We build test gear for power networks. Our cable crews need a mobile damped AC test set: it charges a disconnected medium-voltage cable, lets the voltage ring down, and records partial discharge (PD).

1. Quantity 100 a year; making cost at most 18,000 euros each, tooling included.
2. Output 30 kV peak on cables of 0.15 to 5 µF, ringing between 20 and 500 Hz.
3. A 0.5 µF cable is charged within 2 s, and keeps at least half its amplitude after eight cycles.
4. Defects located to about 5 m. The operator's laptop connects by radio from 10 m.
5. If the external safety circuit opens or the mains fails, the set earths its output by itself: below 60 V within 5 s on any of these cables.
6. Supply 220 V, 50 Hz, at most 500 W, through an IEC 60320 C14 inlet.
7. It takes our existing leads: a high-voltage lead with an M12 stud, on top; two earth leads with M8 lugs, 16 mm wide and 2 mm thick, clamped without tools; a four-pole M16 safety plug.
8. It passes an 800 mm doorway with its wheels turned any way, and is at most 950 mm high.
9. Two people lift it from a van: at most 80 kg, with 25 mm of room round each grip for gloved fingers.
10. One person wheels it. Braked, it must not tip when pushed at the grips with a fifth of its weight.
11. Dusty, dry switch rooms, -10 to 40 °C; van travel with sideways jolts of 3 g.

We have CNC mills, lathes, routers, a sheet-metal shop, coil winding and resin casting, painting and board assembly. Suppliers nearby do injection moulding, casting, extrusion, metal spinning, plating, springs, laser cutting and welding.

---

**What the cable asks of the circuit**

The cable is the capacitor of a resonant loop, so its range sets the inductor. At 0.15 µF, 500 Hz needs at least 1/((2π × 500)² × 0.15 µF) = 0.68 H. At 5 µF, 20 Hz allows up to 12.7 H. Copper is heavy, so I stay near the low end with 0.76 H. That rings at about 470 Hz and 82 Hz at the two ends.

Peak current is 30 kV/√(L/C): 24 A at 0.5 µF and 77 A at 5 µF. The largest cable stores ½ × 5 µF × (30 kV)² = 2,250 J.

To keep half the amplitude after eight cycles at 0.5 µF, the loop may have 34 ohm. The winding takes 13 ohm, which leaves 21 ohm for the switch, the cable and eddy currents in nearby metal. That limit shapes the whole drum.

**Where 30 kV and a large coil can live**

| Choice | Taken | Also weighed | Why it loses |
|---|---|---|---|
| Insulation | air, with large radii | oil | a 500 by 400 mm tank holds 79 litres, over 60 of them oil: more than 50 kg |
| Inductor | air core | iron core | at 1.5 T a gap stores 0.9 J/cm³, so 2,250 J needs 2.5 litres of gap; the iron mostly adds mass |
| Layout | coil above the switch | side by side in a row | 410 coil + 60 air + 144 switch + 60 air + 110 source = 784 mm, before walls or wheels |
| Shell | laminate tube | sheet metal | a closed turn 95 mm outside the winding, and a screen round the antenna |
| Insulating material | phenolic laminate | glass-epoxy | 27 litres × 0.5 kg more per litre = 13.5 kg, and dearer |

The coil has 1,620 turns of 1.6 mm wire, 200 mm inside, 400 outside and 62 high. It stands on four 370 mm columns. The switch sets that height: its tie rods end 5.6 mm below the coil's lower cheek. The large pieces of metal keep their distance: the electrode is 126 mm above the winding and the divider's head 74 mm below it.

Height adds up to 136 castors + 20 base + 560 drum + 20 lid + 100 electrode = 836 mm.

**A switch fired by light**

The switch must start the ringing without noise of its own and carry current both ways. A spark gap would put its own discharges into the record. Transistors would need an insulated driver supply at every level. Light-triggered thyristors need only a fibre each; a reversed diode beside each one carries the other half-wave.

The discs are rated 6.5 kV. Sharing resistors of 3.6 Mohm a stage and a leakage scatter of 0.2 mA shift the worst stage by about 0.6 kV. Five stages would then see 6.0 + 0.6 = 6.6 kV, so I use six: 5.0 + 0.6, or 5.7 kV with 1% resistors.

Each column of discs needs 10 kN. Four laminate tie rods share 20 kN, which is 5,000 N/214 mm² = 23 MPa at the thread relief. Laminate creeps under a lasting load, so the force left on the discs after years has still to be worked out. Steel rods would bridge the stages. Each column has its own disc springs.

**Charging, and earthing itself**

A bought 32 kV source gives a constant 10 mA. The resistors bleed up to 1.5 mA of that, so 0.5 µF takes 15 mC/9.25 mA = 1.6 s.

A spring-closed relay earths the output through a 100 kohm resistor whenever the safety loop or the mains drops out. At 5 µF the time constant is 0.5 s, and 30 kV falls to 60 V in 0.5 × ln 500 = 3.1 s. The resistor is rated 3 kJ, above the 2,250 J stored.

**An output that comes apart with the hood**

Lid, shell, electrode and handles lift off as one hood. A cable to the electrode would have to be undone each time. Instead, a brass rod hangs from the electrode's hub and presses a spring in the head of the voltage divider. The hub and lid take the pull of the high-voltage lead, so the measuring capacitor doesn't. Four coned posts centre the hood before it reaches the panel's bezel.

The divider is a 1 nF capacitor beside a 300 Mohm resistor. A 100 MS/s digitiser gives 10 ns × 170 m/µs/2 = 0.85 m per sample. The digitiser and the control board sit in a steel shield box; the antenna stands outside it.

**Lifting, rolling, clamping**

At 92 kg each grip carries 451 N. I design for 750 N to cover a jerk. The load runs from bar to posts, lid, top ring, shell, bottom ring and base. Bars and posts are insulating, because the bars pass 29 mm from the live electrode.

The castors stand at 298 mm radius. At 250 mm, under a round 640 mm base, the set would tip at 156 N with the castors trailing, even if its weight were centred, against 179 N for a fifth of that weight. With the wheels turned outward it would take about 228 N, but the swivels have no lock to keep them there. The weight's centre lies about 9 mm towards the edge between the right and rear castors, which leaves a lever of 298 mm/√2 - 38 - 9 = 164 mm. The base is 700 mm across the castors. Four flats keep it at 640 mm on the diagonals, so that the earth leads still hang past its edge.

Earth lugs lie in a 17 mm channel in a copper block, under a keyed plate and a wing knob. A swinging lead therefore can't turn the knob.

**Materials and processes at 100 a year**

Moulds don't pay at this volume, so pieces come from stock sheet, tube and bar.

| Pieces | Material | Process | What it asks |
|---|---|---|---|
| Base, lid, rings, cheeks, clamp plates | phenolic laminate | routed; cheeks from the rings' middles | stock thickness, grooves wider than the cutter |
| Shell, coil former | phenolic laminate | sawn from wound tube | even wall, round notch corners |
| Columns, posts, tie rods, handle bars | phenolic laminate | turned rod | coarse threads |
| Handle posts; bezel | acetal; ABS V0 | milled | round inside corners |
| Electrode | aluminium 5052-H32 | spun, welded to its hub, polished | even wall, large radii |
| Hub, divider ends, heat sinks | aluminium 6061-T6 | turned or milled | rounded edges on live metal in the open |
| Output rod, coil terminals | brass | turned | thread reliefs, radii |
| Barrel nuts, thrust pins | free-cutting steel | turned, blackened | chamfers |
| Earth bar, lug plates; earth blocks | copper | laser-cut; milled | slope cut on an angle plate |
| Panel; shield box and cover | aluminium; galvanised steel | laser-cut, bent | one bend radius, holes clear of bends |
| Winding | copper, paper, epoxy | wound, cast under vacuum | cheeks, 4 mm margins |

Bought: source, relay, contactor, filter, 24 V supply, semiconductors, divider capacitor and resistors, digitiser, lasers, panel fittings, disc springs and braked castors.

**Order of assembly**

1. Earth bar, earth blocks and castors go on the base.
2. Power units, shield box and boards follow.
3. The switch is stacked and clamped on the bench, then mounted; then the divider.
4. The panel goes in and the cables are laid.
5. Columns, guide posts, limiting resistor and cast coil follow.
6. The hood is built separately, lowered over the guide posts and screwed from below.

**Check against the brief**

| Need | Verdict |
|---|---|
| 1. Cost | not costed; stock laminate, no moulds and bought modules serve it, but quotes and shop hours must be added up against 18,000 euros before release |
| 2. 30 kV, 20 to 500 Hz | frequency met by calculation, 82 to 470 Hz; 30 kV withstand to be tested |
| 3. Charge; decay | met, 1.6 s; decay to be tested, estimated loss 42% in eight cycles |
| 4. Location, radio | to be tested; the antenna stands among metal parts |
| 5. Self-earthing | met by calculation, 3.1 s at 5 µF |
| 6. Supply | met, 420 W, C14 |
| 7. Leads | met: M12 thread in the hub; 17 mm channels, and M8 knobs that keep 6 mm of thread in the block under a 2 mm lug and its plate; four-pole M16 socket |
| 8. Doorway, height | met: about 795 mm over the brake pedals with castors turned outward, and about 660 mm if the set goes through cornerwise; 836 mm high |
| 9. Mass; grips | mass **missed**, 92 kg; finger room met, 29 mm at the electrode |
| 10. Wheeling; tipping | wheeling met by calculation, about 27 N at 3% rolling resistance; tipping not shown yet: 903 N × 164 mm/797 mm = 186 N with the castors trailing, against 181 N, but the 9 mm in that lever rests on estimated masses. Beyond 13 mm it fails, so the centre must be found by weighing, and castors with a shorter trail fitted if need be |
| 11. Jolts, climate | to be tested; at 3 g the 36 kg coil pushes its supports sideways with about 1,060 N, for which the columns and the former's groove in the lid must first be calculated |

Winding and resin weigh 31 kg and the laminate about 37.5 kg, so the mass won't fall to 80 kg without a new coil and thinner plates. I must therefore rewind the coil in thinner wire and thin the plates until the whole set is down to 80 kg. That raises the winding's 13 ohm and weakens the lid under the grips, so decay has to be worked out again, and lifting strength, which has no sum yet, for 750 N a grip.

A lighter coil also lets the switch pull the weight's centre further outward, so the tipping sum has to be done again with it.

Two more trade-offs remain. The worst switch stage has only 0.8 kV in hand at 30 kV. Phenolic laminate takes up moisture, so surface leakage needs proving along with the withstand test.

The model below still has the heavy coil and the thick plates. I won't release it until the mass is put right.

design.py (build123d, millimetres) builds the pieces and their assembly, and ends with product, the parts list, where each made piece names the folder of its shop programs. Part 1 of 2:

FILE: design.py
"""Damped AC partial discharge test unit, 30 kV: source, thyristor switch, air-core inductor and divider in a drum on castors."""
from math import cos, radians, sin, tan

from build123d import *


UP = (Align.CENTER, Align.CENTER, Align.MIN)
DOWN = (Align.CENTER, Align.CENTER, Align.MAX)
CUT = Mode.SUBTRACT


def polar(r, angle):
    return r * cos(radians(angle)), r * sin(radians(angle))


def corners(x, y, at=(0, 0)):
    return [(at[0] + i * x, at[1] + j * y) for j in (-1, 1) for i in (-1, 1)]


def on(place, *point):
    """A point of a piece, in the frame that the piece is placed in."""
    return tuple((place * Pos(*point)).position)


# Metric fasteners, by thread size
PITCH = {3: 0.5, 4: 0.7, 5: 0.8, 6: 1, 8: 1.25, 10: 1.5, 12: 1.75, 20: 2.5}
CORE = {3: 2.5, 4: 3.3, 5: 4.2, 6: 5, 8: 6.8, 10: 8.5, 12: 10.2, 20: 17.5}
CLEAR = {3: 3.4, 4: 4.5, 5: 5.5, 6: 6.6, 8: 9}
HEAD = {3: 5.5, 4: 7, 5: 8.5, 6: 10, 8: 13}
BUTTON = {4: (7.6, 2.2), 6: (10.5, 3.3)}  # diameter, height
WASHER = {4: (9, 4.3, 1), 6: (12, 6.4, 1.6), 8: (16, 8.4, 1.6), 20: (37, 21, 3), 24: (44, 25, 4)}  # outside, bore, thickness
COUNTERBORE = {4: (10, 6.5), 6: (15, 8), 8: (17, 10)}  # diameter, depth
FIT, CHAMFER = 0.2, 1
SHEET_T, BEND_R, BOARD_T = 1.52, 1.52, 1.6

# Castors
CASTOR_H, CASTOR_R, TRAIL = 136, 298, 38
WHEEL_D, RIM_D, TYRE_W = 100, 78, 30
PEDAL_PIVOT, PEDAL_SWING = (58, 0, 109), 15
CASTORS = {"front": (270, -28), "right": (0, -42), "left": (180, 132),  # place, heading
           "rear": (90, 120)}
CASTOR_PLATE, CASTOR_BOLTS = (80, 100, 3), corners(30, 40)
HEAD_POCKET, HEAD_DEPTH = (16, 13.3, 3), 8.5  # holds a bolt's hexagon, so that a castor is changed from below

# Drum
BASE_D, BASE_FLAT, BASE_CORNER, BASE_EDGE = 700, 320, 40, 5  # flats on the diagonals let the earth leads hang past the edge
LID_D, LID_EDGE = 620, 2
PLATE_T = 20
SHELL_D, SHELL_H = 600, 560
SHELL_WALL, SPIGOT = 5, 3
GROOVE_W, GROOVE_DEPTH, GASKET_W, GASKET_T = 9, 6.5, 8, 5
SEAT_D = 592  # bored in both ends of the shell, for the rings
RING_OD, RING_ID = SEAT_D - 2 * FIT, 530
RING_T, RING_GAP, RING_HOLE, INSERT_D = 12, 132, 8, 10
RING_SCREWS = [polar(280, 22.5 + 45 * i) for i in range(8)]
GUIDE_D, GUIDE_H, GUIDE_TIP, GUIDE_SEAT, GUIDE_PLAY = 24, 215, (6, 30), 3, 0.4
GUIDES = [polar((RING_ID - GUIDE_D) / 2 - GUIDE_PLAY, angle) for angle in (40, 140, 245, 295)]
DECK = CASTOR_H + PLATE_T
LID_Z = DECK + SHELL_H
LID_TOP = LID_Z + PLATE_T

# Handles
POST_W, POST_DEPTH, POST_H = 38, 45, 98
POST_R, POST_EDGE = 16, 3
POST_X, POST_Y = 109, 146
BAR_D, BAR_Z, BAR_L = 34, 61, 2 * POST_X - POST_W - FIT
BARREL_D, BARREL_Z = 14, 26
SOCKET_D, SOCKET_DEPTH, BAR_SPIGOT, POST_HOLE_DEPTH = 30, 30, 29.5, 55

# Electrode
ELECTRODE_D, ELECTRODE_H, ELECTRODE_LIFT = 200, 98, 2
ELECTRODE_TOP_R, ELECTRODE_FOOT_R = 16, 10
CAP_T, CAP_TUCK = 1.9, 80  # the foot is rolled under by this angle
HUB_D, HUB_H, HUB_SPIGOT, HUB_THREAD = 68, ELECTRODE_LIFT + ELECTRODE_H, 36, 24
HUB_SCREWS, HUB_SEAT, HUB_SCREW_THREAD = [polar(27, 120 * i) for i in range(3)], (13, 6), 17

# Earth terminals, and the bar that joins them
EARTH_ANGLE, BLOCK_R = 48.5, 301.5
BLOCK_W, BLOCK_DEPTH, BLOCK_H, SLOPE = 28, 18.5, 23, 30
BLOCK_LEAD, CHANNEL_W, CHANNEL_DEPTH = (2, 3.5), 17, 3
KNOB_X, KNOB_W, KNOB_H, KNOB_DIMPLE = 12, 18, 26, 7
KNOB_Z = BLOCK_H - KNOB_X * tan(radians(SLOPE))
COLLAR_D, COLLAR_H, LUG_PLATE = 13, 6, (16, CHANNEL_W - 2 * FIT)
SIDE_HOLE = (4, 4, 4, 14.5)  # diameter, depth, x, z
STUD_L, KNOB_THREAD, KNOB_TURNS = 10, 10, 7
BLOCK_SCREWS, BLOCK_THREAD = [(7.5, -9), (7.5, 9)], 8
STRAP_W, STRAP_T, STRAP_R = 28, 1.9, 4
STRAP_Y, STRAP_END, STRAP_PLAY = -190, 316, 0.3
TONGUE_X, TONGUE_END = 76, 132  # a branch of the bar earths the arrester and the shield box
ARRESTER_AT, ARRESTER = (TONGUE_X, -18), (20, 35)
STRAP_SCREWS = [(x, STRAP_Y) for x in (-95, 95)]  # their clearance holes let the bar grow in its channel
EARTH_STUDS, EARTH_STUD_L, LOCK_T = [(x, STRAP_Y) for x in (-120, -70, 15, 65, 120)], 12, 0.6

# Bezel and panel: x and z from the middle of the foot
BEZEL_W, BEZEL_H, BEZEL_DEPTH = 100, 165, 23
BEZEL_R, BEZEL_EDGE = 5, 1.5
NECK_W, NECK_H, NOTCH_PLAY, NOTCH_LEAD = 94, 162, 1.3, (1.5, 8)
SIDE_LIP, TOP_LIP = 6, 2.5  # they stand before the shell and take a push on the panel
STRIP_W, STRIP_T, STRIP_Z = 8, 2, 8.8
WINDOW_W, WINDOW_H, WINDOW_Z = 89, 151, 84
WINDOW_R = 3.5
PANEL_Y = -281
PANEL_W, PANEL_FOOT, FLANGE_T, PANEL_STUD = 120, 26, 6, (-36, 15)
PANEL_SCREWS, FOOT_SCREWS = corners(55.5, 62, (0, 85)), [(-54, 17), (54, 17)]
HV_LAMP, SAFETY_SOCKET, BIG_THREAD = (0, 105), (-21, 29), 16
PILOT_LAMPS, SMALL_THREAD = [(-33 + 12 * i, 49) for i in range(3)], 6
MAINS, MAINS_BODY, ROCKER_Y, ROCKER_TILT = (16, 34), (27, 47), 16, 8
MAINS_TABS = [(-7, -13, -36), (7, -13, -36), (0, -17, -36)]  # live, neutral, earth
MAINS_CUTOUT = [size + 0.3 for size in MAINS_BODY]
PANEL_HOLES = [(BIG_THREAD + FIT, [HV_LAMP, SAFETY_SOCKET]), (SMALL_THREAD + FIT, PILOT_LAMPS), (CLEAR[3], PANEL_SCREWS)]

# Inductor: 45 layers of 36 turns, 0.76 H and 13 ohm; it rings at 258 Hz and 24 A with 500 nF at 30 kV
COIL_BORE, COIL_D, COIL_H, COIL_MARGIN = 200, 400, 62, 4
CAST_D, CAST_H = 410, COIL_H + 2 * COIL_MARGIN
FORMER_WALL, FORMER_H = 5, 190
STEADY_W, STEADY_DEPTH, STEADY_LEAD = FORMER_WALL + 1.5, 10, 2.5  # the lid's groove, which holds the former's top sideways
LOWER_CHEEK_D, CHEEK_T, LEAD_D = 480, RING_T, 4  # the cheeks are cut from the rings' middles
TERMINALS, LEADS = [polar(190, 65), polar(118, 180)], [polar(197, 75), polar(105, 165)]  # outer end, inner end
TERMINAL_D, TERMINAL_H, TERMINAL_R = 24, 18, 7
TERMINAL_HOLE, TERMINAL_SEAT, TERMINAL_PEG, TERMINAL_THREAD = 10, 6, 5.5, 10
COLUMN_D, COLUMN_H, COLUMN_THREAD = 30, 370, 26
COLUMNS = [polar(220, 45 + 90 * i) for i in range(4)]
PAD_T, PAD_SQUEEZE, PAD_HOLE, COIL_WASHER = 10, 1.8, 17, (24, 8.4, 2)
PEG_D, PEG_H = 16, PAD_T - PAD_SQUEEZE + CHEEK_T
COIL_Z = DECK + COLUMN_H + PAD_T - PAD_SQUEEZE

# Switch: six stages of 5 kV, each a thyristor beside a reversed diode, matched to 0.02 in height and 0.2 mA in leakage
STACK_X, STAGES = 163, 6
SINK, SINK_R, SINK_EDGE, SINK_THREAD = (70, 140, 15), 10, 3, 12
DISCS, DISC_D, DISC_H, POLE_D = [(0, -35), (0, 35)], 58, 26, 34
PIN_D, PIN_L, PIN_HOLE, PIN_SEAT = 3, 20, 3.2, 3
STAGE = SINK[2] + DISC_H
STACK_H = STAGES * STAGE + SINK[2]
CLAMP, CLAMP_R, CLAMP_T = (144, 156), 12, 30
# Each column has its own springs at the earthed end: the nuts draw a pack from 16.4 down to 13.6, which gives 10 kN
SPRINGS, SPRING, SPRING_H = 4, (50, 25.4, 3), 3.4
THRUST_T, THRUST_D, THRUST_L = 5, 24.8, 28
STACK_LIFT = WASHER[24][2] + SPRINGS * SPRING_H + THRUST_T
TIE_RODS, STACK_SCREWS = corners(52, 58), corners(25, 58)
TIE_D, TIE_THREAD, TIE_NUT = 24, 20, (30, 24)
TIE_L, TIE_FOOT, TIE_TOP = STACK_LIFT + STACK_H + CLAMP_T - 6, 29, 35
SNUBBER, SNUBBER_X, SPACER_L = (126, 56), 23, 12
SNUBBER_HOLES = [(-SNUBBER_X, -STAGE / 2), (SNUBBER_X, STAGE / 2)]
SINK_SIDE = Pos(SINK[0] / 2, 0, SINK[2] / 2) * Rot(0, 90, 0)
SINK_HOLES = [SINK_SIDE] + [Pos(-SNUBBER_X, side * SINK[1] / 2, SINK[2] / 2) * Rot(-side * 90, 0, 0) for side in (-1, 1)]

# Divider (1 nF beside 300 Mohm, bought as a pair of one length), output rod and limiting resistor
END_D, END_T, END_R = 108, 35, 10
END_SCREWS = [polar(35, 90 + 120 * i) for i in range(3)]
# The foot's screws carry the measuring signal, so they lie sunk behind plugs
END_SEAT, PLUG_D, PLUG_L, PLUG_RIM = (15, 13), 15.5, 5, (18, 1)
CAPACITOR_D, DIVIDER_H, CAPACITOR_THREAD = 50, 250, 16
BLEEDER_AT, BLEEDER_SEAT = (0, -35), (10, 25)
HEAD_TOP = DECK + 2 * END_T + DIVIDER_H
CONTACT_D, CONTACT_WIRE, CONTACT_H, CONTACT_FREE, CONTACT_SEAT = 20, 2, 32, 44, (20.5, 18)
CONTACT_Z = HEAD_TOP - CONTACT_SEAT[1]
ROD_D, ROD_STUD, ROD_HOLE = 22.225, 20, 24
ROD_L = LID_TOP - CONTACT_Z - CONTACT_H
NOSE_D, NOSE_L, NOSE_LEAD = 14, 12, 5
RESISTOR_X, RESISTOR_Y, RESISTOR_POST_H = 95, 225, 200

# Bought units on the base: place, case, fixing holes, terminals on top
SOURCE = ((-165, -25), (110, 190, 110), corners(40, 102), [(-36 + 18 * i, -80) for i in range(5)])
SUPPLY = ((55, -104), (100, 50, 35), [(-57, 0), (57, 0)], [(-36 + 18 * i, -12) for i in range(5)])
FILTER = ((15, -154), (60, 36, 30), [(-37, 0), (37, 0)], [*corners(20, 10), (0, -10)])
CONTACTOR = ((-65, -128), (45, 58, 57), [(0, -36), (0, 36)], [(x, y) for y in (-20, 20) for x in (-16.5, -5.5, 5.5, 16.5)])
# The relay earths the output through the limiting resistor unless the contactor is held in: 30 kV on 500 nF falls to 60 V in 0.3 s
RELAY = ((-20, 232), (56, 44, 90), [(-35, 0), (35, 0)], [(-22, -16), (-22, 16), (22, -16)])
SOURCE_BUSHING, RELAY_BUSHING, POST_TERMINAL, LUG_T = (0, 60, 65), (0, 0, 75), 6, 2  # x, y, height

# Shield box and its boards, from the middle of the box
BOX_AT, BOX, BOX_RELIEF, BOX_SCREWS = (0, 145), (240, 116, 60), 4, corners(TONGUE_X, 25)
COVER_W, COVER_FLANGE = BOX[0] + 3 * FIT + 2 * SHEET_T, 22
COVER_SCREWS, COVER_PILOT = [(-30, 47), (30, 47)], 2.3
GROMMETS, GROMMET_HOLE, ANTENNA = [(-82, 38), (-35, 38)], 20, (50, 38)
LASERS, LASER_L = [(10 + 14 * i, 42) for i in range(STAGES)], 12
SMA_D, SMA_PITCH, SMA_HOLE = 6.35, 25.4 / 36, 6.5  # 1/4-36 UNS: the antenna's RP-SMA and the lasers' SMA 905 receptacles
LOOM_X, LOOM_Z = GROMMETS[0]
STANDOFF_D, STANDOFF_H = 4.2, 10
BOARD_AT, BOARD, BOARD_HOLES = (-38, 0), (150, 100), corners(70, 45) + [(-10, -45), (-10, 45)]
PLUGS = {"supply": (-66, -28), "lamps": (-66, 0), "safety": (-66, 27), "contactor": (-44, -41), "source": (-23, -41),
         "divider": (3, -41), "lasers": (31, -17), "link": (66, 30), "volts": (66, 12), "pulses": (66, -2)}
DIGITISER_AT, DIGITISER, DIGITISER_HOLES = (78, 0), (66, 100), corners(28, 45)
DIGITISER_PLUGS = [(-18, 30), (-18, 12), (-18, -2), (0, 34)]  # link, volts, pulses, antenna

# Cables bend on this many times their size where there is room, and on three times at least
CABLE_BEND = 6
# The glass fibres turn this far from their ends, which leaves 25 straight for the plugs, and rise in lanes
FIBRE_LEAD, FIBRE_BEND, FIBRE_LANE = 68, 30, 6

# Where the groups stand
CASTOR_PLATES = [Rot(0, 0, place) * Pos(CASTOR_R, 0) for place, _ in CASTORS.values()]
FORKS = [Pos(*polar(CASTOR_R, place)) * Rot(0, 0, heading) for place, heading in CASTORS.values()]
BLOCKS = [Rot(0, 0, side * EARTH_ANGLE - 90) * Pos(BLOCK_R, 0, DECK) for side in (-1, 1)]
LUG_SEAT = Pos(KNOB_X, 0, KNOB_Z) * Rot(0, SLOPE, 0) * Pos(0, 0, -CHANNEL_DEPTH)
KNOB_SEAT = LUG_SEAT * Pos(0, 0, STRAP_T)
POSTS = corners(POST_X, POST_Y)
FACE = Pos(0, PANEL_Y, DECK) * Rot(90, 0, 0)
STACK = Pos(STACK_X, 0, DECK + CLAMP_T)
SHIELD = Pos(*BOX_AT, DECK)
CONTROL = SHIELD * Pos(*BOARD_AT, STANDOFF_H)
FLIP = Rot(180, 0, 0)

# Holes in the base
CASTOR_HOLES = [on(plate, *p)[:2] for plate in CASTOR_PLATES for p in CASTOR_BOLTS]
RESISTOR_POSTS = [(-RESISTOR_X, RESISTOR_Y), (RESISTOR_X, RESISTOR_Y)]
FROM_BELOW = {4: [on(block, *p)[:2] for block in BLOCKS for p in BLOCK_SCREWS],
              6: RING_SCREWS + [on(STACK, *p)[:2] for p in STACK_SCREWS],
              8: COLUMNS + RESISTOR_POSTS + GUIDES}
LOOM_CLIPS, CLIP_SCREW = [(LOOM_X, -25), (LOOM_X, 40)], 16
UNIT_SCREWS = [on(Pos(*at), *p)[:2] for at, _, holes, _ in (SOURCE, SUPPLY, FILTER, CONTACTOR, RELAY) for p in holes]
UNIT_SCREWS += [(x + CLIP_SCREW, y) for x, y in LOOM_CLIPS]
SHEET_SCREWS = [on(SHIELD, *p)[:2] for p in BOX_SCREWS] + [(x, PANEL_Y + y) for x, y in FOOT_SCREWS]
TONGUE_SCREW, BLIND_THREAD = SHEET_SCREWS[1], 14
STANDOFFS = [on(Pos(*at), *p)[:2] for at, holes in ((BOARD_AT, BOARD_HOLES), (DIGITISER_AT, DIGITISER_HOLES)) for p in holes]


def at_height(z, points):
    return [Pos(*p, z) for p in points]


def holes(d, points):
    """Round holes in the sketch that is being drawn."""
    with Locations(*points):
        Circle(d / 2, mode=CUT)


def drilled(d, depth, places):
    with Locations(*places):
        Cylinder(d / 2, depth, align=DOWN, mode=CUT)


def tapped(d, depth, places):
    """Blind threads, drilled two pitches deeper."""
    drilled(d, depth, places)
    drilled(CORE[d], depth + 2 * PITCH[d], places)


def rims(part):
    """The edges round a part's lowest and highest face."""
    faces = part.faces().filter_by(Plane.XY).sort_by(Axis.Z)
    return faces[0].outer_wire().edges(), faces[-1].outer_wire().edges()


def strap_outline(grow=0):
    """The earth bar: straight across the base, then out along a radius to each block, with a tongue to the rear."""
    half, a = STRAP_W / 2 + grow, radians(EARTH_ANGLE)
    knees = [((s / cos(a) - (STRAP_Y + s) * tan(a)), STRAP_Y + s) for s in (-half, half)]
    ends = [on(Rot(0, 0, EARTH_ANGLE - 90), STRAP_END + grow, s)[:2] for s in (-half, half)]
    right = [knees[0], *ends, knees[1]]
    tongue = [(TONGUE_X + half, STRAP_Y + half), (TONGUE_X + half, TONGUE_END + grow),
              (TONGUE_X - half, TONGUE_END + grow), (TONGUE_X - half, STRAP_Y + half)]
    with BuildSketch() as outline:
        Polygon(*right, *tongue, *[(-x, y) for x, y in reversed(right)], align=None)
        fillet(outline.vertices(), STRAP_R + grow)
    return outline.sketch


def arch(grow=0):
    """The bezel's neck, over which the shell's notch slides down."""
    with BuildSketch() as outline:
        Rectangle(NECK_W + 2 * grow, NECK_H + grow, align=(Align.CENTER, Align.MIN))
        fillet(outline.vertices().group_by(Axis.Y)[-1], BEZEL_R + grow)
    return outline.sketch


def notch():
    """The shell's opening. Its mouth flares, to ride over the bezel's gasket."""
    half, (flare, length) = NECK_W / 2 + NOTCH_PLAY, NOTCH_LEAD
    with BuildSketch() as outline:
        add(arch(NOTCH_PLAY))
        Polygon((-half - flare, 0), (half + flare, 0), (half, length), (-half, length), align=None)
    return outline.sketch


def u_section(width, height):
    """Sheet bent up at both sides, by its outside sizes."""
    with BuildSketch() as section:
        with Locations((0, height)):
            RectangleRounded(width, 2 * height, BEND_R + SHEET_T)
            RectangleRounded(width - 2 * SHEET_T, 2 * (height - SHEET_T), BEND_R, mode=CUT)
            Rectangle(width, height, align=(Align.CENTER, Align.MIN), mode=CUT)
    return section.sketch


# Drum

def make_base():
    with BuildPart() as base:
        Cylinder(BASE_D / 2, PLATE_T, rotation=(0, 0, 45), align=UP)
        with Locations(*[Rot(0, 0, 45 + 90 * i) * Pos(BASE_FLAT, 0) for i in range(4)]):
            Box(BASE_D, BASE_D, PLATE_T, align=(Align.MIN, Align.CENTER, Align.MIN), mode=CUT)
        fillet(base.edges().filter_by(Axis.Z), BASE_CORNER)
        fillet([e for rim in rims(base) for e in rim], BASE_EDGE)
        with BuildSketch(Plane.XY.offset(PLATE_T)):
            add(strap_outline(STRAP_PLAY))
        extrude(amount=-STRAP_T, mode=CUT)
        drilled(CLEAR[8], PLATE_T, at_height(PLATE_T, CASTOR_HOLES))
        with BuildSketch(Plane.XY.offset(PLATE_T)):
            with Locations(*CASTOR_HOLES):
                RectangleRounded(*HEAD_POCKET)
        extrude(amount=-HEAD_DEPTH, mode=CUT)
        drilled(GUIDE_D + FIT, GUIDE_SEAT, at_height(PLATE_T, GUIDES))
        drilled(RING_HOLE, PLATE_T, at_height(PLATE_T, RING_SCREWS))
        tapped(5, BLIND_THREAD, at_height(PLATE_T, UNIT_SCREWS + SHEET_SCREWS + STRAP_SCREWS))
        for d, points in FROM_BELOW.items():
            drilled(CLEAR[d], PLATE_T, at_height(PLATE_T, points))
            drilled(*COUNTERBORE[d], [Pos(*p) * FLIP for p in points])
        drilled(CLEAR[6], PLATE_T, at_height(PLATE_T, END_SCREWS))
        drilled(*END_SEAT, [Pos(*p) * FLIP for p in END_SCREWS])
    return base.part


def make_shell():
    with BuildPart() as shell:
        with BuildSketch():
            Circle(SHELL_D / 2)
            Circle(SHELL_D / 2 - SHELL_WALL, mode=CUT)
        extrude(amount=SHELL_H + SPIGOT)
        drilled(SEAT_D, RING_T, [FLIP])
        drilled(SEAT_D, RING_T + SPIGOT, [Pos(0, 0, SHELL_H + SPIGOT)])
        with BuildSketch(Plane.XZ):
            add(notch())
        extrude(amount=SHELL_D, mode=CUT)
    return shell.part

def make_lid():
    with BuildPart() as lid:
        Cylinder(LID_D / 2, PLATE_T, align=UP)
        fillet(lid.edges().filter_by(GeomType.CIRCLE), LID_EDGE)
        with BuildSketch():
            Circle((SHELL_D - SHELL_WALL + GROOVE_W) / 2)
            Circle((SHELL_D - SHELL_WALL - GROOVE_W) / 2, mode=CUT)
        extrude(amount=GROOVE_DEPTH, mode=CUT)
        with BuildSketch(Plane.XZ):
            with Locations(((COIL_BORE - FORMER_WALL) / 2, 0)):
                mouth = STEADY_W / 2 + STEADY_LEAD
                Rectangle(STEADY_W, STEADY_DEPTH, align=(Align.CENTER, Align.MIN))
                Polygon((-mouth, 0), (mouth, 0), (0, mouth), align=None)
        revolve(mode=CUT)
        drilled(ROD_HOLE, PLATE_T, [Pos(0, 0, PLATE_T)])
        drilled(CLEAR[6], PLATE_T, at_height(PLATE_T, HUB_SCREWS))
        drilled(*HUB_SEAT, [Pos(*p) * FLIP for p in HUB_SCREWS])
        drilled(CLEAR[8], PLATE_T, at_height(PLATE_T, POSTS))
        tapped(6, BLIND_THREAD, [Pos(*p) * FLIP for p in RING_SCREWS])
    return lid.part


def make_guide_post():
    # Four of them centre the hood by its bottom ring, before it reaches the bezel and the earth blocks
    tip, length = GUIDE_TIP
    with BuildPart() as post:
        Cylinder(GUIDE_D / 2, GUIDE_H - length, align=UP)
        with Locations((0, 0, GUIDE_H - length)):
            Cone(GUIDE_D / 2, tip / 2, length, align=UP)
        tapped(8, COLUMN_THREAD, [FLIP])
    return post.part


def make_top_ring():
    with BuildPart() as ring:
        with BuildSketch():
            Circle(RING_OD / 2)
            Circle(RING_ID / 2, mode=CUT)
            holes(CLEAR[6], RING_SCREWS)
        extrude(amount=RING_T)
    return ring.part

def make_bottom_ring():
    # Open at the front, so that the hood passes the wired panel
    with BuildPart() as ring:
        with BuildSketch():
            Circle(RING_OD / 2)
            Circle(RING_ID / 2, mode=CUT)
            Rectangle(RING_GAP, RING_OD, align=(Align.CENTER, Align.MAX), mode=CUT)
            holes(INSERT_D, RING_SCREWS)
        extrude(amount=RING_T)
    return ring.part


def make_handle_post():
    with BuildPart() as post:
        Box(POST_W, POST_DEPTH, POST_H, align=UP)
        fillet(post.edges().filter_by(Axis.X).group_by(Axis.Z)[-1], POST_R)
        sides = post.faces().filter_by(Axis.X)
        fillet([e for e in sides.edges() if e.center().Z > 0], POST_EDGE)
        drilled(SOCKET_D, SOCKET_DEPTH, [Pos(POST_W / 2, 0, BAR_Z) * Rot(0, 90, 0)])
        drilled(BARREL_D, POST_DEPTH, [Pos(0, -POST_DEPTH / 2, BARREL_Z) * Rot(90, 0, 0)])
        drilled(CLEAR[8], POST_HOLE_DEPTH, [FLIP])
    return post.part


def make_handle_bar():
    # The handle screws end in its cross holes and keep it from turning
    with BuildPart() as bar:
        Cylinder(BAR_D / 2, BAR_L)
        Cylinder((SOCKET_D - FIT) / 2, BAR_L + 2 * BAR_SPIGOT)
        chamfer([e for rim in rims(bar) for e in rim], CHAMFER)
        with Locations((0, 0, -POST_X), (0, 0, POST_X)):
            Cylinder(CLEAR[8] / 2, BAR_D, rotation=(0, 90, 0), mode=CUT)
    return bar.part


def make_barrel_nut():
    with BuildPart() as nut:
        Cylinder((BARREL_D - FIT) / 2, POST_DEPTH)
        chamfer(nut.edges().filter_by(GeomType.CIRCLE), CHAMFER)
        Cylinder(8 / 2, BARREL_D, rotation=(90, 0, 0), mode=CUT)
    return nut.part


def cap_line(inset):
    """The electrode's section from the middle of its crown to its rim, this far under the skin."""
    r, top, foot = ELECTRODE_D / 2, ELECTRODE_TOP_R, ELECTRODE_FOOT_R
    with BuildLine() as line:
        Line((HUB_SPIGOT / 2 + FIT / 2, inset), (r - top, inset))
        CenterArc((r - top, top), top - inset, -90, 90)
        Line((r - inset, top), (r - inset, ELECTRODE_H - foot))
        CenterArc((r - foot, ELECTRODE_H - foot), foot - inset, 0, CAP_TUCK)
    return line.wire()


def make_electrode():
    # A spun cap, its crown at z = 0; TIG-welded round the hub's spigot and polished flush
    outside, inside = cap_line(0), cap_line(CAP_T)
    with BuildPart() as electrode:
        with BuildSketch(Plane.XZ):
            with BuildLine():
                add([outside, inside])
                for end in (0, 1):
                    Line(outside @ end, inside @ end)
            make_face()
        revolve()
    return electrode.part


def make_electrode_hub():
    # Bolted to the lid, it takes the pull and the torque of the HV lead's M12 plug; the output rod hangs from it
    with BuildPart() as hub:
        Cylinder(HUB_D / 2, HUB_H - CAP_T, align=UP)
        Cylinder(HUB_SPIGOT / 2, HUB_H, align=UP)
        tapped(12, HUB_THREAD, [FLIP, Pos(0, 0, HUB_H)])
        tapped(6, HUB_SCREW_THREAD, [Pos(*p) * FLIP for p in HUB_SCREWS])
    return hub.part


# Earthing and panel

def make_earth_bar():
    with BuildPart() as bar:
        with BuildSketch():
            add(strap_outline())
            holes(CLEAR[4], FROM_BELOW[4])
            holes(CLEAR[5], [TONGUE_SCREW, *STRAP_SCREWS])
            holes(5, EARTH_STUDS + [ARRESTER_AT])
        extrude(amount=STRAP_T)
    return bar.part


def make_earth_block():
    d, depth, x, z = SIDE_HOLE
    lead, drop, fall = *BLOCK_LEAD, tan(radians(SLOPE))
    with BuildPart() as block:
        with BuildSketch(Plane.XZ):
            Polygon((0, 0), (BLOCK_DEPTH, 0), (BLOCK_DEPTH, BLOCK_H - BLOCK_DEPTH * fall),
                    (lead, BLOCK_H - lead * fall), (0, BLOCK_H - lead * fall - drop), align=None)
        extrude(amount=BLOCK_W / 2, both=True)
        with Locations(LUG_SEAT):
            Box(2 * BLOCK_DEPTH, CHANNEL_W, 2 * CHANNEL_DEPTH, align=UP, mode=CUT)
        tapped(8, KNOB_THREAD, [LUG_SEAT])
        tapped(4, BLOCK_THREAD, [Pos(*p) * FLIP for p in BLOCK_SCREWS])
        drilled(d, depth, [Pos(x, side * BLOCK_W / 2, z) * Rot(-side * 90, 0, 0) for side in (-1, 1)])
    return block.part


def make_lug_plate():
    # Keyed in the block's channel between lug and knob, so that a swinging lead can't undo the knob
    with BuildPart() as plate:
        with BuildSketch():
            RectangleRounded(*LUG_PLATE, CHAMFER)
            holes(WASHER[8][1], [(0, 0)])
        extrude(amount=STRAP_T)
    return plate.part


def make_bezel():
    with BuildPart() as bezel:
        with BuildSketch():
            RectangleRounded(BEZEL_W, BEZEL_H, BEZEL_R, align=(Align.CENTER, Align.MIN))
        extrude(amount=BEZEL_DEPTH)
        fillet(rims(bezel)[1], BEZEL_EDGE)
        with BuildSketch():
            RectangleRounded(PANEL_W, BEZEL_H, BEZEL_R, align=(Align.CENTER, Align.MIN))
            holes(3, PANEL_SCREWS)
        extrude(amount=FLANGE_T)
        with BuildSketch(Plane.XY.offset(FLANGE_T)):
            Rectangle(PANEL_W, BEZEL_H, align=(Align.CENTER, Align.MIN))
            add(arch(), mode=CUT)
        extrude(amount=BEZEL_DEPTH - FLANGE_T - SIDE_LIP, mode=CUT)
        with Locations((0, NECK_H, FLANGE_T)):
            Box(PANEL_W, BEZEL_H - NECK_H, BEZEL_DEPTH - FLANGE_T - TOP_LIP, align=(Align.CENTER, Align.MIN, Align.MIN), mode=CUT)
        with BuildSketch():
            with Locations((0, WINDOW_Z)):
                RectangleRounded(WINDOW_W, WINDOW_H, WINDOW_R)
        extrude(amount=BEZEL_DEPTH, mode=CUT)
        fillet(bezel.faces().sort_by(Axis.Z)[-1].inner_wires()[0].edges(), BEZEL_EDGE)
    return bezel.part


def make_panel():
    with BuildPart() as panel:
        with BuildSketch(Plane.YZ):
            with Locations((PANEL_FOOT, 0)):
                add(u_section(2 * PANEL_FOOT, BEZEL_H))
            split(bisect_by=Plane.YZ.offset(PANEL_FOOT), keep=Keep.BOTTOM)
        extrude(amount=PANEL_W / 2, both=True)
        with BuildSketch(Plane.XZ):
            for d, points in PANEL_HOLES:
                with Locations(*points):
                    Circle(d / 2)
            with Locations(MAINS):
                Rectangle(*MAINS_CUTOUT)
        extrude(amount=-SHEET_T, mode=CUT)
        drilled(CLEAR[5], SHEET_T, at_height(SHEET_T, FOOT_SCREWS))
        drilled(5, SHEET_T, [Pos(*PANEL_STUD, SHEET_T)])
    return panel.part


# Inductor

def make_tube(outside, bore, height):
    with BuildPart() as tube:
        Cylinder(outside / 2, height, align=UP)
        Hole(bore / 2)
    return tube.part


def make_former():
    return make_tube(COIL_BORE, COIL_BORE - 2 * FORMER_WALL, FORMER_H)


def make_lower_cheek():
    # The terminals' seats are blind, which leaves laminate and resin between them and the winding
    with BuildPart() as cheek:
        with BuildSketch():
            Circle(LOWER_CHEEK_D / 2)
            Circle((COIL_BORE + GUIDE_PLAY) / 2, mode=CUT)
            holes(LEAD_D, LEADS)
            holes(PEG_D + GUIDE_PLAY, COLUMNS)
        extrude(amount=CHEEK_T)
        drilled(TERMINAL_HOLE, TERMINAL_SEAT, [Pos(*p) * FLIP for p in TERMINALS])
    return cheek.part


def make_upper_cheek():
    return make_tube(CAST_D, COIL_BORE + GUIDE_PLAY, CHEEK_T)


def make_coil_resin():
    # Drawn into the dried winding under vacuum and cured between the cheeks, it leaves no air to discharge
    with BuildPart() as resin:
        add(make_tube(CAST_D, COIL_BORE, CAST_H))
        drilled(COIL_D, COIL_H, [Pos(0, 0, COIL_MARGIN + COIL_H)])
    return resin.part


def stud(d, length):
    """A threaded end along +z, with a relief at its shoulder and a chamfered tip."""
    relief, root = 2 * PITCH[d], d / 2 - 0.7 * PITCH[d]
    with BuildPart() as end:
        with Locations((0, 0, relief)):
            Cylinder(d / 2, length - relief, align=UP)
        chamfer(rims(end)[1], d / 2 - root)
        Cylinder(root, relief, align=UP)
    return end.part


def make_coil_terminal():
    with BuildPart() as terminal:
        Cylinder(TERMINAL_D / 2, TERMINAL_H, align=UP)
        fillet(rims(terminal)[1], TERMINAL_R)
        Cylinder((TERMINAL_HOLE - FIT) / 2, TERMINAL_PEG, align=DOWN)
        tapped(4, TERMINAL_THREAD, [Pos(0, 0, TERMINAL_H)])
    return terminal.part


def make_column():
    # The peg takes the coil's side load, and stops the bolt when the pad is squeezed
    with BuildPart() as column:
        Cylinder(COLUMN_D / 2, COLUMN_H, align=UP)
        Cylinder(PEG_D / 2, COLUMN_H + PEG_H, align=UP)
        chamfer(rims(column)[1], CHAMFER)
        tapped(8, COLUMN_THREAD, [FLIP, Pos(0, 0, COLUMN_H + PEG_H)])
    return column.part


def make_resistor_post():
    with BuildPart() as post:
        Cylinder(COLUMN_D / 2, RESISTOR_POST_H, align=UP)
        tapped(8, COLUMN_THREAD, [FLIP, Pos(0, 0, RESISTOR_POST_H)])
    return post.part


def make_coil_pad():
    return make_tube(COLUMN_D, PAD_HOLE, PAD_T)


# Switch

def make_heat_sink():
    w, length, t = SINK
    with BuildPart() as sink:
        with BuildSketch():
            RectangleRounded(w, length, SINK_R)
            holes(PIN_HOLE, DISCS)
        extrude(amount=t)
        fillet([e for rim in rims(sink) for e in rim], SINK_EDGE)
        tapped(4, SINK_THREAD, SINK_HOLES)
    return sink.part


def make_clamp_plate():
    with BuildPart() as plate:
        with BuildSketch():
            RectangleRounded(*CLAMP, CLAMP_R)
        extrude(amount=CLAMP_T)
    return plate.part


def make_stack_foot():
    with BuildPart() as foot:
        add(make_clamp_plate())
        for d, points in ((TIE_THREAD, TIE_RODS), (6, STACK_SCREWS), (THRUST_D + GUIDE_PLAY, DISCS)):
            drilled(d, CLAMP_T, at_height(CLAMP_T, points))
    return foot.part


def make_stack_yoke():
    with BuildPart() as yoke:
        add(make_clamp_plate())
        drilled(TIE_D + GUIDE_PLAY, CLAMP_T, at_height(CLAMP_T, TIE_RODS))
        drilled(PIN_HOLE, PIN_SEAT, at_height(CLAMP_T, DISCS))
    return yoke.part


def make_thrust_pin():
    # Guides a pack of disc springs and brings its force onto the axis of one column
    with BuildPart() as pin:
        Cylinder(POLE_D / 2, THRUST_T, align=UP)
        Cylinder(THRUST_D / 2, THRUST_L, align=DOWN)
        chamfer(rims(pin)[0], CHAMFER)
        drilled(PIN_HOLE, PIN_SEAT, [Pos(0, 0, THRUST_T)])
    return pin.part


def make_tie_rod():
    with BuildPart() as rod:
        Cylinder(TIE_D / 2, TIE_L, align=UP)
        add(FLIP * stud(TIE_THREAD, TIE_FOOT))
        add(Pos(0, 0, TIE_L) * stud(TIE_THREAD, TIE_TOP))
    return rod.part


def make_board(size, d, points):
    with BuildPart() as board:
        with BuildSketch():
            Rectangle(*size)
            holes(d, points)
        extrude(amount=BOARD_T)
    return board.part


def make_snubber_board():
    # Its wide holes take up the scatter of the stage's height
    return make_board(SNUBBER, 5.3, SNUBBER_HOLES)


# Measuring

def make_divider_end():
    # It turns freely on the capacitor's screw until that is tight, so the resistor's holes in foot and head line up
    with BuildPart() as end:
        with BuildSketch():
            Circle(END_D / 2)
            holes(CLEAR[8], [(0, 0)])
            holes(6, END_SCREWS)
            holes(CLEAR[5], [BLEEDER_AT])
        extrude(amount=END_T)
        fillet([e for rim in rims(end) for e in rim], END_R)
        drilled(*BLEEDER_SEAT, [Pos(*BLEEDER_AT) * FLIP])
        drilled(*CONTACT_SEAT, [FLIP])
    return end.part


def make_output_rod():
    # Its nose finds the contact spring as the hood comes down, so the capacitor carries no load from outside
    with BuildPart() as rod:
        Cylinder(ROD_D / 2, ROD_L, align=UP)
        Cylinder(NOSE_D / 2, NOSE_L, align=DOWN)
        chamfer(rims(rod)[0], NOSE_LEAD)
        add(Pos(0, 0, ROD_L) * stud(12, ROD_STUD))
    return rod.part


def make_contact_spring():
    return make_tube(CONTACT_D, CONTACT_D - 2 * CONTACT_WIRE, CONTACT_H)


def make_control_board():
    return make_board(BOARD, 3.2, BOARD_HOLES)


def make_shield_box():
    w, depth, h = BOX
    with BuildPart() as box:
        with BuildSketch(Plane.YZ):
            add(u_section(depth, h))
        extrude(amount=w / 2 - BOX_RELIEF, both=True)
        with BuildSketch(Plane.XZ):
            add(u_section(w, h - BOX_RELIEF))
        extrude(amount=depth / 2 - BOX_RELIEF, both=True)
        drilled(CLEAR[5], SHEET_T, at_height(SHEET_T, BOX_SCREWS))
        drilled(STANDOFF_D, SHEET_T, at_height(SHEET_T, STANDOFFS))
        drilled(GROMMET_HOLE, SHEET_T, [Pos(x, -depth / 2, z) * Rot(90, 0, 0) for x, z in GROMMETS])
        drilled(SMA_HOLE, SHEET_T, [Pos(x, -depth / 2, z) * Rot(90, 0, 0) for x, z in LASERS])
        drilled(SMA_HOLE, SHEET_T, [Pos(ANTENNA[0], depth / 2, ANTENNA[1]) * Rot(-90, 0, 0)])
        drilled(COVER_PILOT, w, [Pos(w / 2, y, z) * Rot(0, 90, 0) for y, z in COVER_SCREWS])
    return box.part


def make_shield_cover():
    with BuildPart() as cover:
        with BuildSketch(Plane.XZ):
            add(u_section(COVER_W, COVER_FLANGE))
        extrude(amount=BOX[1] / 2, both=True)
        drilled(CLEAR[3], COVER_W, [Pos(COVER_W / 2, y, BOX[2] + SHEET_T - z) * Rot(0, 90, 0) for y, z in COVER_SCREWS])
    return cover.part


# Bought parts

def make_stepped(*steps):
    """A round part from its (diameter, from z, to z) steps."""
    with BuildPart() as part:
        for d, z0, z1 in steps:
            with Locations((0, 0, z0)):
                Cylinder(d / 2, z1 - z0, align=UP)
    return part.part


def make_screw(d, length):
    with BuildPart() as screw:
        Cylinder(HEAD[d] / 2, d, align=UP)
        Cylinder(d / 2, length, align=DOWN)
        with BuildSketch(Plane.XY.offset(d)):
            RegularPolygon(0.4 * d, 6, major_radius=False)
        extrude(amount=-0.55 * d, mode=CUT)
    return screw.part


def make_button_screw(d, length):
    # Round heads on live metal, against corona
    head, height = BUTTON[d]
    with BuildPart() as screw:
        Cylinder(head / 2, height, align=UP)
        fillet(rims(screw)[1], 0.85 * height)
        Cylinder(d / 2, length, align=DOWN)
    return screw.part


def make_hexagon(flats, height, bore=0, shank=None):
    with BuildPart() as part:
        with BuildSketch():
            RegularPolygon(flats / 2, 6, major_radius=False)
        extrude(amount=height)
        if bore:
            Hole(bore / 2)
        if shank:
            Cylinder(shank[0] / 2, shank[1], align=DOWN)
    return part.part


def make_spacer():
    with BuildPart() as spacer:
        add(make_hexagon(7, SPACER_L, shank=(4, 8)))
        drilled(4, 8, [Pos(0, 0, SPACER_L)])
    return spacer.part


def make_lock_nut():
    with BuildPart() as nut:
        add(make_hexagon(13, 6.8))
        Cylinder(6.1, 9.2, align=UP)
        Hole(4)
    return nut.part


def make_bezel_gasket():
    with BuildPart() as gasket:
        with BuildSketch(Plane.XY.offset(STRIP_Z)):
            add(arch(STRIP_T))
            add(arch(), mode=CUT)
        extrude(amount=STRIP_W)
    return gasket.part


def make_loom_clip():
    with BuildPart() as clip:
        with BuildSketch(Plane.XZ):
            Rectangle(CLIP_SCREW + 7, LUG_T, align=(Align.MIN, Align.MIN))
            Rectangle(5, LOOM_Z, align=(Align.CENTER, Align.MIN))
            with Locations((0, LOOM_Z)):
                Circle(9.5)
                Circle(7.5, mode=CUT)
        extrude(amount=6, both=True)
        drilled(CLEAR[5], LUG_T, [Pos(CLIP_SCREW, 0, LUG_T)])
    return clip.part


def make_castor_plate():
    w, length, t = CASTOR_PLATE
    with BuildPart() as plate:
        with BuildSketch(Plane.XY.offset(CASTOR_H)):
            RectangleRounded(w, length, 9)
            holes(CLEAR[8], CASTOR_BOLTS)
        extrude(amount=-t)
        add(make_stepped((58, CASTOR_H - 11, CASTOR_H - t), (12, CASTOR_H - 20, CASTOR_H - t), (22, CASTOR_H - 24, CASTOR_H - 20)))
    return plate.part

def make_castor_fork():
    axle, top = (TRAIL, WHEEL_D / 2), CASTOR_H - 11.1
    with BuildPart() as fork:
        with BuildSketch(Plane.XZ):
            with BuildLine():
                Polyline((51, 45), (50, 74), (43, 93), (52, 100), (68, 102), (68, 119), (36, 119), (32, top), (-33, top))
                ThreePointArc((-33, top), (-9, 79), (27, 40))
                ThreePointArc((27, 40), (41, 36), (51, 45))
            make_face()
        extrude(amount=33, both=True)
        with BuildSketch() as plan:
            Circle(32)
            Polygon((8, -31), (26, -22), (70, -22), (70, 22), (26, 22), (8, 31), align=None)
        extrude(amount=top, mode=Mode.INTERSECT)
        with BuildSketch():
            Circle(29.5)
            Polygon((8, -28.4), (25.4, -19.5), (71, -19.5), (71, 19.5), (25.4, 19.5), (8, 28.4), align=None)
        extrude(amount=116.5, mode=CUT)
        add(make_stepped((24, 110, CASTOR_H - 19.9), (12.2, 110, top)), mode=CUT)
        with BuildSketch(Plane.XZ):  # release tab
            Polygon((66, 116.5), (76, 116.5), (90, 123), (89, 125), (75, 119), (66, 119), align=None)
        extrude(amount=13, both=True)
        with BuildSketch(Plane.XZ):  # axle and pedal pivot
            with Locations(axle):
                Circle(4)
            with Locations(PEDAL_PIVOT[::2]):
                Circle(2.5)
        extrude(amount=22, both=True)
        for side in (-1, 1):  # bolt and rivet heads
            with BuildSketch(Plane.XZ.offset(side * 22)):
                with Locations(axle):
                    RegularPolygon(7.5, 6)
                with Locations((33, 107), (46, 112), PEDAL_PIVOT[::2]):
                    Circle(3.5)
            extrude(amount=side * 3)
    return fork.part


def make_castor_wheel():
    with BuildPart() as wheel:
        Cylinder(RIM_D / 2, TYRE_W)
        for side in (-1, 1):
            with Locations((0, 0, side * TYRE_W / 2)):
                Cylinder(RIM_D / 2 - 5, 5, mode=CUT)
        Cylinder(11, 38.6)
        Hole(4.1)
    return wheel.part


def make_castor_tyre():
    with BuildPart() as tyre:
        Cylinder(WHEEL_D / 2, TYRE_W)
        fillet(tyre.edges().filter_by(GeomType.CIRCLE), 9)
        Hole(RIM_D / 2)
    return tyre.part

def make_castor_pedal():
    with BuildPart() as pedal:
        with BuildSketch(Plane.XZ):
            Polygon((-5, -4), (12, -15.2), (16, -9), (36, -9), (40, -2), (33, 0), (31, 3), (22, 4), (4, 7.4), (-5, 5), align=None)
        extrude(amount=16, both=True)
        with Locations(*[Pos(36.5, y, -1) * Rot(0, 16, 0) for y in range(-12, 13, 6)]):  # tread ribs
            Box(7, 2.5, 2)
        Cylinder(5, 38.6, rotation=(90, 0, 0))
        Cylinder(2.6, 38.6, rotation=(90, 0, 0), mode=CUT)
    return pedal.part


def make_wing_knob():
    with BuildPart() as knob:
        with BuildSketch(Plane.XZ):
            rise = KNOB_W / 2 * tan(radians(SLOPE))
            Polygon((-COLLAR_D / 2, COLLAR_H), (COLLAR_D / 2, COLLAR_H), (KNOB_W / 2 + 2, KNOB_H + rise), (-KNOB_W / 2, KNOB_H - rise), align=None)
        extrude(amount=KNOB_W / 2, both=True)
        fillet(knob.edges(), 1.2)
        drilled(KNOB_DIMPLE, 2, [Pos(1, 0, KNOB_H) * Rot(0, -SLOPE, 0) * Pos(0, 0, 1)])
    return knob.part


def make_lamp(bezel, lens, thread, length):
    with BuildPart() as lamp:
        Cylinder(bezel / 2, bezel / 6, align=UP)
        chamfer(rims(lamp)[1], bezel / 16)
        Cylinder(thread / 2, length, align=DOWN)
        drilled(lens, bezel / 6, [Pos(0, 0, bezel / 6)])
        with Locations((-thread / 4, 0, -length), (thread / 4, 0, -length)):
            Box(0.8, 2.8, 6, align=DOWN)
    return lamp.part


def make_lens(d, height):
    with BuildPart() as lens:
        Cylinder(d / 2, height, align=UP)
        fillet(rims(lens)[1], height / 2)
    return lens.part


def make_safety_socket():
    with BuildPart() as socket:
        add(make_stepped((20, 0, 2), (BIG_THREAD, -14, 6)))
        drilled(13.5, 10, [Pos(0, 0, 6)])
        with Locations(*at_height(-4, corners(2.5, 2.5))):
            Cylinder(0.8, 5, align=UP)
            Cylinder(0.8, 15, align=DOWN)
    return socket.part


def make_mains_module():
    with BuildPart() as module:
        Box(30, 50, 2.5, align=UP)
        Box(*MAINS_BODY, 28, align=DOWN)
        with BuildSketch(Plane.XZ):  # snap barbs
            Polygon((-14.2, -SHEET_T - 0.05), (-13.5, -8), (13.5, -8), (14.2, -SHEET_T - 0.05), align=None)
        extrude(amount=4, both=True)
        with BuildSketch(Plane.XY.offset(2.5)) as inlet:  # IEC 60320 C14
            with Locations((0, -14)):
                Rectangle(24.5, 16.5)
            chamfer(inlet.vertices().group_by(Axis.Y)[0], 5)
            with Locations(*[tab[:2] for tab in MAINS_TABS]):
                Rectangle(2, 4, mode=CUT)
            with Locations((0, ROCKER_Y)):
                Rectangle(20.4, 12.4)
        extrude(amount=-16, mode=CUT)
        with Locations((0, 1.5, 2.5)):  # drawer for two 5 x 20 fuses
            Box(24, 10, 0.8, align=UP)
        with Locations(*MAINS_TABS):
            Box(0.8, 4.8, 8, align=UP)
        with Locations((0, ROCKER_Y, 0)):
            Cylinder(1, 13, rotation=(90, 0, 0))
    return module.part


def make_rocker():
    with BuildPart() as rocker:
        with BuildSketch(Plane.XZ):
            Polygon((-8, -3), (8, -3), (9.6, 5.5), (0, 4), (-9.6, 5.5), align=None)
            Circle(1.05, mode=CUT)
        extrude(amount=6, both=True)
    return rocker.part


def make_unit(unit, bushing=None):
    _, case, fixings, terminals = unit
    with BuildPart() as part:
        Box(*case, align=UP)
        fillet(part.edges().filter_by(Axis.Z), 3)
        with BuildSketch():
            Rectangle(*[max(size - 6, 2 * abs(p) + 14) for size, p in zip(case, fixings[0])])
            holes(CLEAR[5], fixings)
        extrude(amount=LUG_T)
        with Locations(*at_height(case[2], terminals)):
            Cylinder(3, POST_TERMINAL, align=UP)
        if bushing:
            with Locations((*bushing[:2], case[2])):
                Cone(18, 9, bushing[2], align=UP)
    return part.part


def make_press_pack(window):
    with BuildPart() as disc:
        add(make_stepped((POLE_D, 0, DISC_H), (DISC_D, 3, 5), (DISC_D - 8, 5, DISC_H - 5), (DISC_D, DISC_H - 5, DISC_H - 3)))
        drilled(PIN_HOLE, PIN_SEAT, [FLIP, Pos(0, 0, DISC_H)])
        if window:  # takes the fibre
            with Locations(Pos(0, 0, DISC_H / 2) * Rot(0, -90, 0)):
                Cylinder(3, DISC_D / 2 + 4, align=UP)
    return disc.part


def make_disc_spring():
    r, bore, t = SPRING[0] / 2, SPRING[1] / 2, SPRING[2]
    with BuildPart() as spring:
        with BuildSketch(Plane.XZ):
            Polygon((bore, SPRING_H - t), (r - 1, 0), (r, 0), (r, t), (bore + 1, SPRING_H), (bore, SPRING_H), align=None)
        revolve()
    return spring.part


def make_limiting_resistor():
    with BuildPart() as resistor:
        with Locations((0, 0, 20)):
            Cylinder(15, 2 * RESISTOR_X - 36, rotation=(0, 90, 0))
        for side in (-1, 1):
            with Locations((side * (RESISTOR_X - 17), 0, 0)):
                Box(LUG_T, 24, 34, align=UP)
            with Locations((side * (RESISTOR_X - 3), 0, 0)):
                Box(30, 24, LUG_T, align=UP)
        drilled(CLEAR[8], LUG_T, at_height(LUG_T, [(-RESISTOR_X, 0), (RESISTOR_X, 0)]))
    return resistor.part


def make_tapped_can(d, height, thread=5, depth=13):
    """The coupling capacitor, the divider's resistor and the arrester: a thread in both ends."""
    with BuildPart() as can:
        Cylinder(d / 2, height, align=UP)
        drilled(thread, depth, [FLIP, Pos(0, 0, height)])
    return can.part


def make_digitiser():
    with BuildPart() as digitiser:
        add(make_board(DIGITISER, 3.2, DIGITISER_HOLES))
        with Locations((6, -8, BOARD_T)):
            Box(36, 50, 10, align=UP)
        with Locations(*at_height(BOARD_T, DIGITISER_PLUGS)):
            Cylinder(3.2, 9, align=UP)
    return digitiser.part


def make_grommet():
    with BuildPart() as grommet:
        add(make_stepped((25, 0, 2.5), (GROMMET_HOLE, -SHEET_T, 0), (23, -SHEET_T - 2.5, -SHEET_T)))
        Hole(7.5)
    return grommet.part


if __name__ == "__main__":
    m3, m4, m5, m6 = make_screw(3, 8), make_button_screw(4, 8), make_screw(5, 12), make_screw(6, 30)
    washer = {d: make_tube(*size) for d, size in WASHER.items()}
    on_washer = {d: Pos(0, 0, size[2]) for d, size in WASHER.items()}
    big_nut, small_nut = make_hexagon(19, 3, BIG_THREAD), make_hexagon(8, 2, SMALL_THREAD)
    post, barrel, sink, end, terminal = make_handle_post(), make_barrel_nut(), make_heat_sink(), make_divider_end(), make_coil_terminal()
    plate, fork, wheel, tyre, pedal = make_castor_plate(), make_castor_fork(), make_castor_wheel(), make_castor_tyre(), make_castor_pedal()
    thyristor, diode = make_press_pack(True), make_press_pack(False)

    axle = Pos(TRAIL, 0, WHEEL_D / 2) * Rot(90, 0, 0)
    under = {d: [Pos(*p, CASTOR_H + COUNTERBORE[d][1]) * FLIP for p in points] for d, points in FROM_BELOW.items()}
    under[6] += [Pos(*p, CASTOR_H + END_SEAT[1]) * FLIP for p in END_SCREWS]
    under_ring = [Pos(*p, LID_Z - RING_T) * FLIP for p in RING_SCREWS]
    under_lid = [Pos(*p, LID_Z) * FLIP for p in POSTS]
    castor_seats = at_height(DECK - HEAD_DEPTH, CASTOR_HOLES)
    under_hub = [Pos(*p, LID_Z + HUB_SEAT[1]) * FLIP for p in HUB_SCREWS]
    coil_seats = at_height(COIL_Z + CHEEK_T, COLUMNS)
    behind = Pos(0, 0, -SHEET_T) * FLIP
    panel_stud = Pos(0, PANEL_Y, DECK) * Pos(*PANEL_STUD)
    studs = at_height(DECK - STRAP_T, EARTH_STUDS) + [panel_stud]
    stud_seats = at_height(DECK, EARTH_STUDS) + [panel_stud * Pos(0, 0, SHEET_T)]
    sinks = [STACK * Pos(0, 0, STACK_LIFT + i * STAGE) for i in range(STAGES + 1)]
    yoke_top = STACK_LIFT + STACK_H + CLAMP_T
    springs = [STACK * Pos(*p, WASHER[24][2] + (i + 1 - i % 2) * SPRING_H) * Rot(180 * (i + 1), 0, 0) for i in range(SPRINGS) for p in DISCS]
    on_yoke = [STACK * Pos(*p, yoke_top) for p in TIE_RODS]
    turned = [place * Rot(0, 0, 180 * i) for i, place in enumerate(sinks)]
    snubbers = [place * Pos(0, -SINK[1] / 2 - SPACER_L, (SINK[2] + STAGE) / 2) * Rot(90, 0, 0) for place in turned[:-1]]
    snubber_seats = [place * Pos(*p, BOARD_T) for place in snubbers for p in SNUBBER_HOLES]
    ends = [Pos(0, 0, DECK), Pos(0, 0, HEAD_TOP) * Rot(0, 180, 0)]
    taps = [Pos(*p, z) for p, z in zip(END_SCREWS, (DECK + END_T, HEAD_TOP, DECK + END_T))]
    arrester_top = Pos(*ARRESTER_AT, DECK + ARRESTER[1])
    terminals = [Pos(*p, COIL_Z) * FLIP for p in TERMINALS]
    lugs = [sinks[0] * SINK_SIDE, sinks[-1] * SINK_SIDE, *[place * Pos(0, 0, TERMINAL_H) for place in terminals]]
    winding_z = COIL_Z + CHEEK_T + COIL_MARGIN
    lasers = [SHIELD * Pos(x, -BOX[1] / 2, z) * Rot(90, 0, 0) for x, z in LASERS]
    resistor_z = DECK + RESISTOR_POST_H
    antenna = SHIELD * Pos(ANTENNA[0], BOX[1] / 2, ANTENNA[1]) * Rot(-90, 0, 0)
    digitiser = SHIELD * Pos(*DIGITISER_AT, STANDOFF_H)

    assembly = Compound(children=[
        Pos(0, 0, CASTOR_H) * make_base(),  # Base-1
        Pos(0, 0, DECK) * make_shell(),  # Shell-1
        Pos(0, 0, LID_Z) * make_lid(),  # Lid-1
        Pos(0, 0, LID_Z - RING_T) * make_top_ring(),  # Top ring-1
        Pos(0, 0, DECK) * make_bottom_ring(),  # Bottom ring-1
        Pos(0, 0, LID_Z + GROOVE_DEPTH - GASKET_T) * make_tube(SHELL_D - SHELL_WALL + GASKET_W, SHELL_D - SHELL_WALL - GASKET_W, GASKET_T),  # Lid gasket-1
        *[place * make_tube(INSERT_D, 6, RING_T) for place in at_height(DECK, RING_SCREWS)],  # Ring insert
        *[place * make_guide_post() for place in at_height(DECK - GUIDE_SEAT, GUIDES)],  # Guide post
        *[place * washer[6] for place in under_ring],  # Lid washer
        *[place * on_washer[6] * make_screw(6, 25) for place in under_ring],  # Lid screw
        *[place * washer[6] for place in under[6]],  # Base washer
        *[place * on_washer[6] * m6 for place in under[6]],  # Base screw
        *[place * make_stepped((PLUG_D, 0, PLUG_L), (PLUG_RIM[0], -PLUG_RIM[1], 0)) for place in at_height(CASTOR_H, END_SCREWS)],  # Insulating plug
        *[Pos(x, y, LID_TOP) * Rot(0, 0, 180 * (x > 0)) * post for x, y in POSTS],  # Handle post
        *[Pos(0, y, LID_TOP + BAR_Z) * Rot(0, 90, 0) * make_handle_bar() for y in (-POST_Y, POST_Y)],  # Handle bar
        *[Pos(*p, LID_TOP + BARREL_Z) * Rot(90, 0, 0) * barrel for p in POSTS],  # Barrel nut
        *[place * washer[8] for place in under_lid],  # Handle washer
        *[place * on_washer[8] * make_hexagon(13, 5.3, shank=(8, 80)) for place in under_lid],  # Handle screw
        Pos(0, 0, LID_TOP + HUB_H) * FLIP * make_electrode(),  # Electrode-1
        Pos(0, 0, LID_TOP) * make_electrode_hub(),  # Electrode hub-1
        *[place * washer[6] for place in under_hub],  # Hub washer
        *[place * on_washer[6] * make_button_screw(6, 30) for place in under_hub],  # Hub screw
        *[place * plate for place in CASTOR_PLATES],  # Castor plate
        *[place * fork for place in FORKS],  # Castor fork
        *[place * axle * wheel for place in FORKS],  # Castor wheel
        *[place * axle * tyre for place in FORKS],  # Castor tyre
        *[place * Pos(*PEDAL_PIVOT) * pedal for place in FORKS],  # Castor pedal
        *[place * make_hexagon(13, 5.3, shank=(8, 25)) for place in castor_seats],  # Castor screw
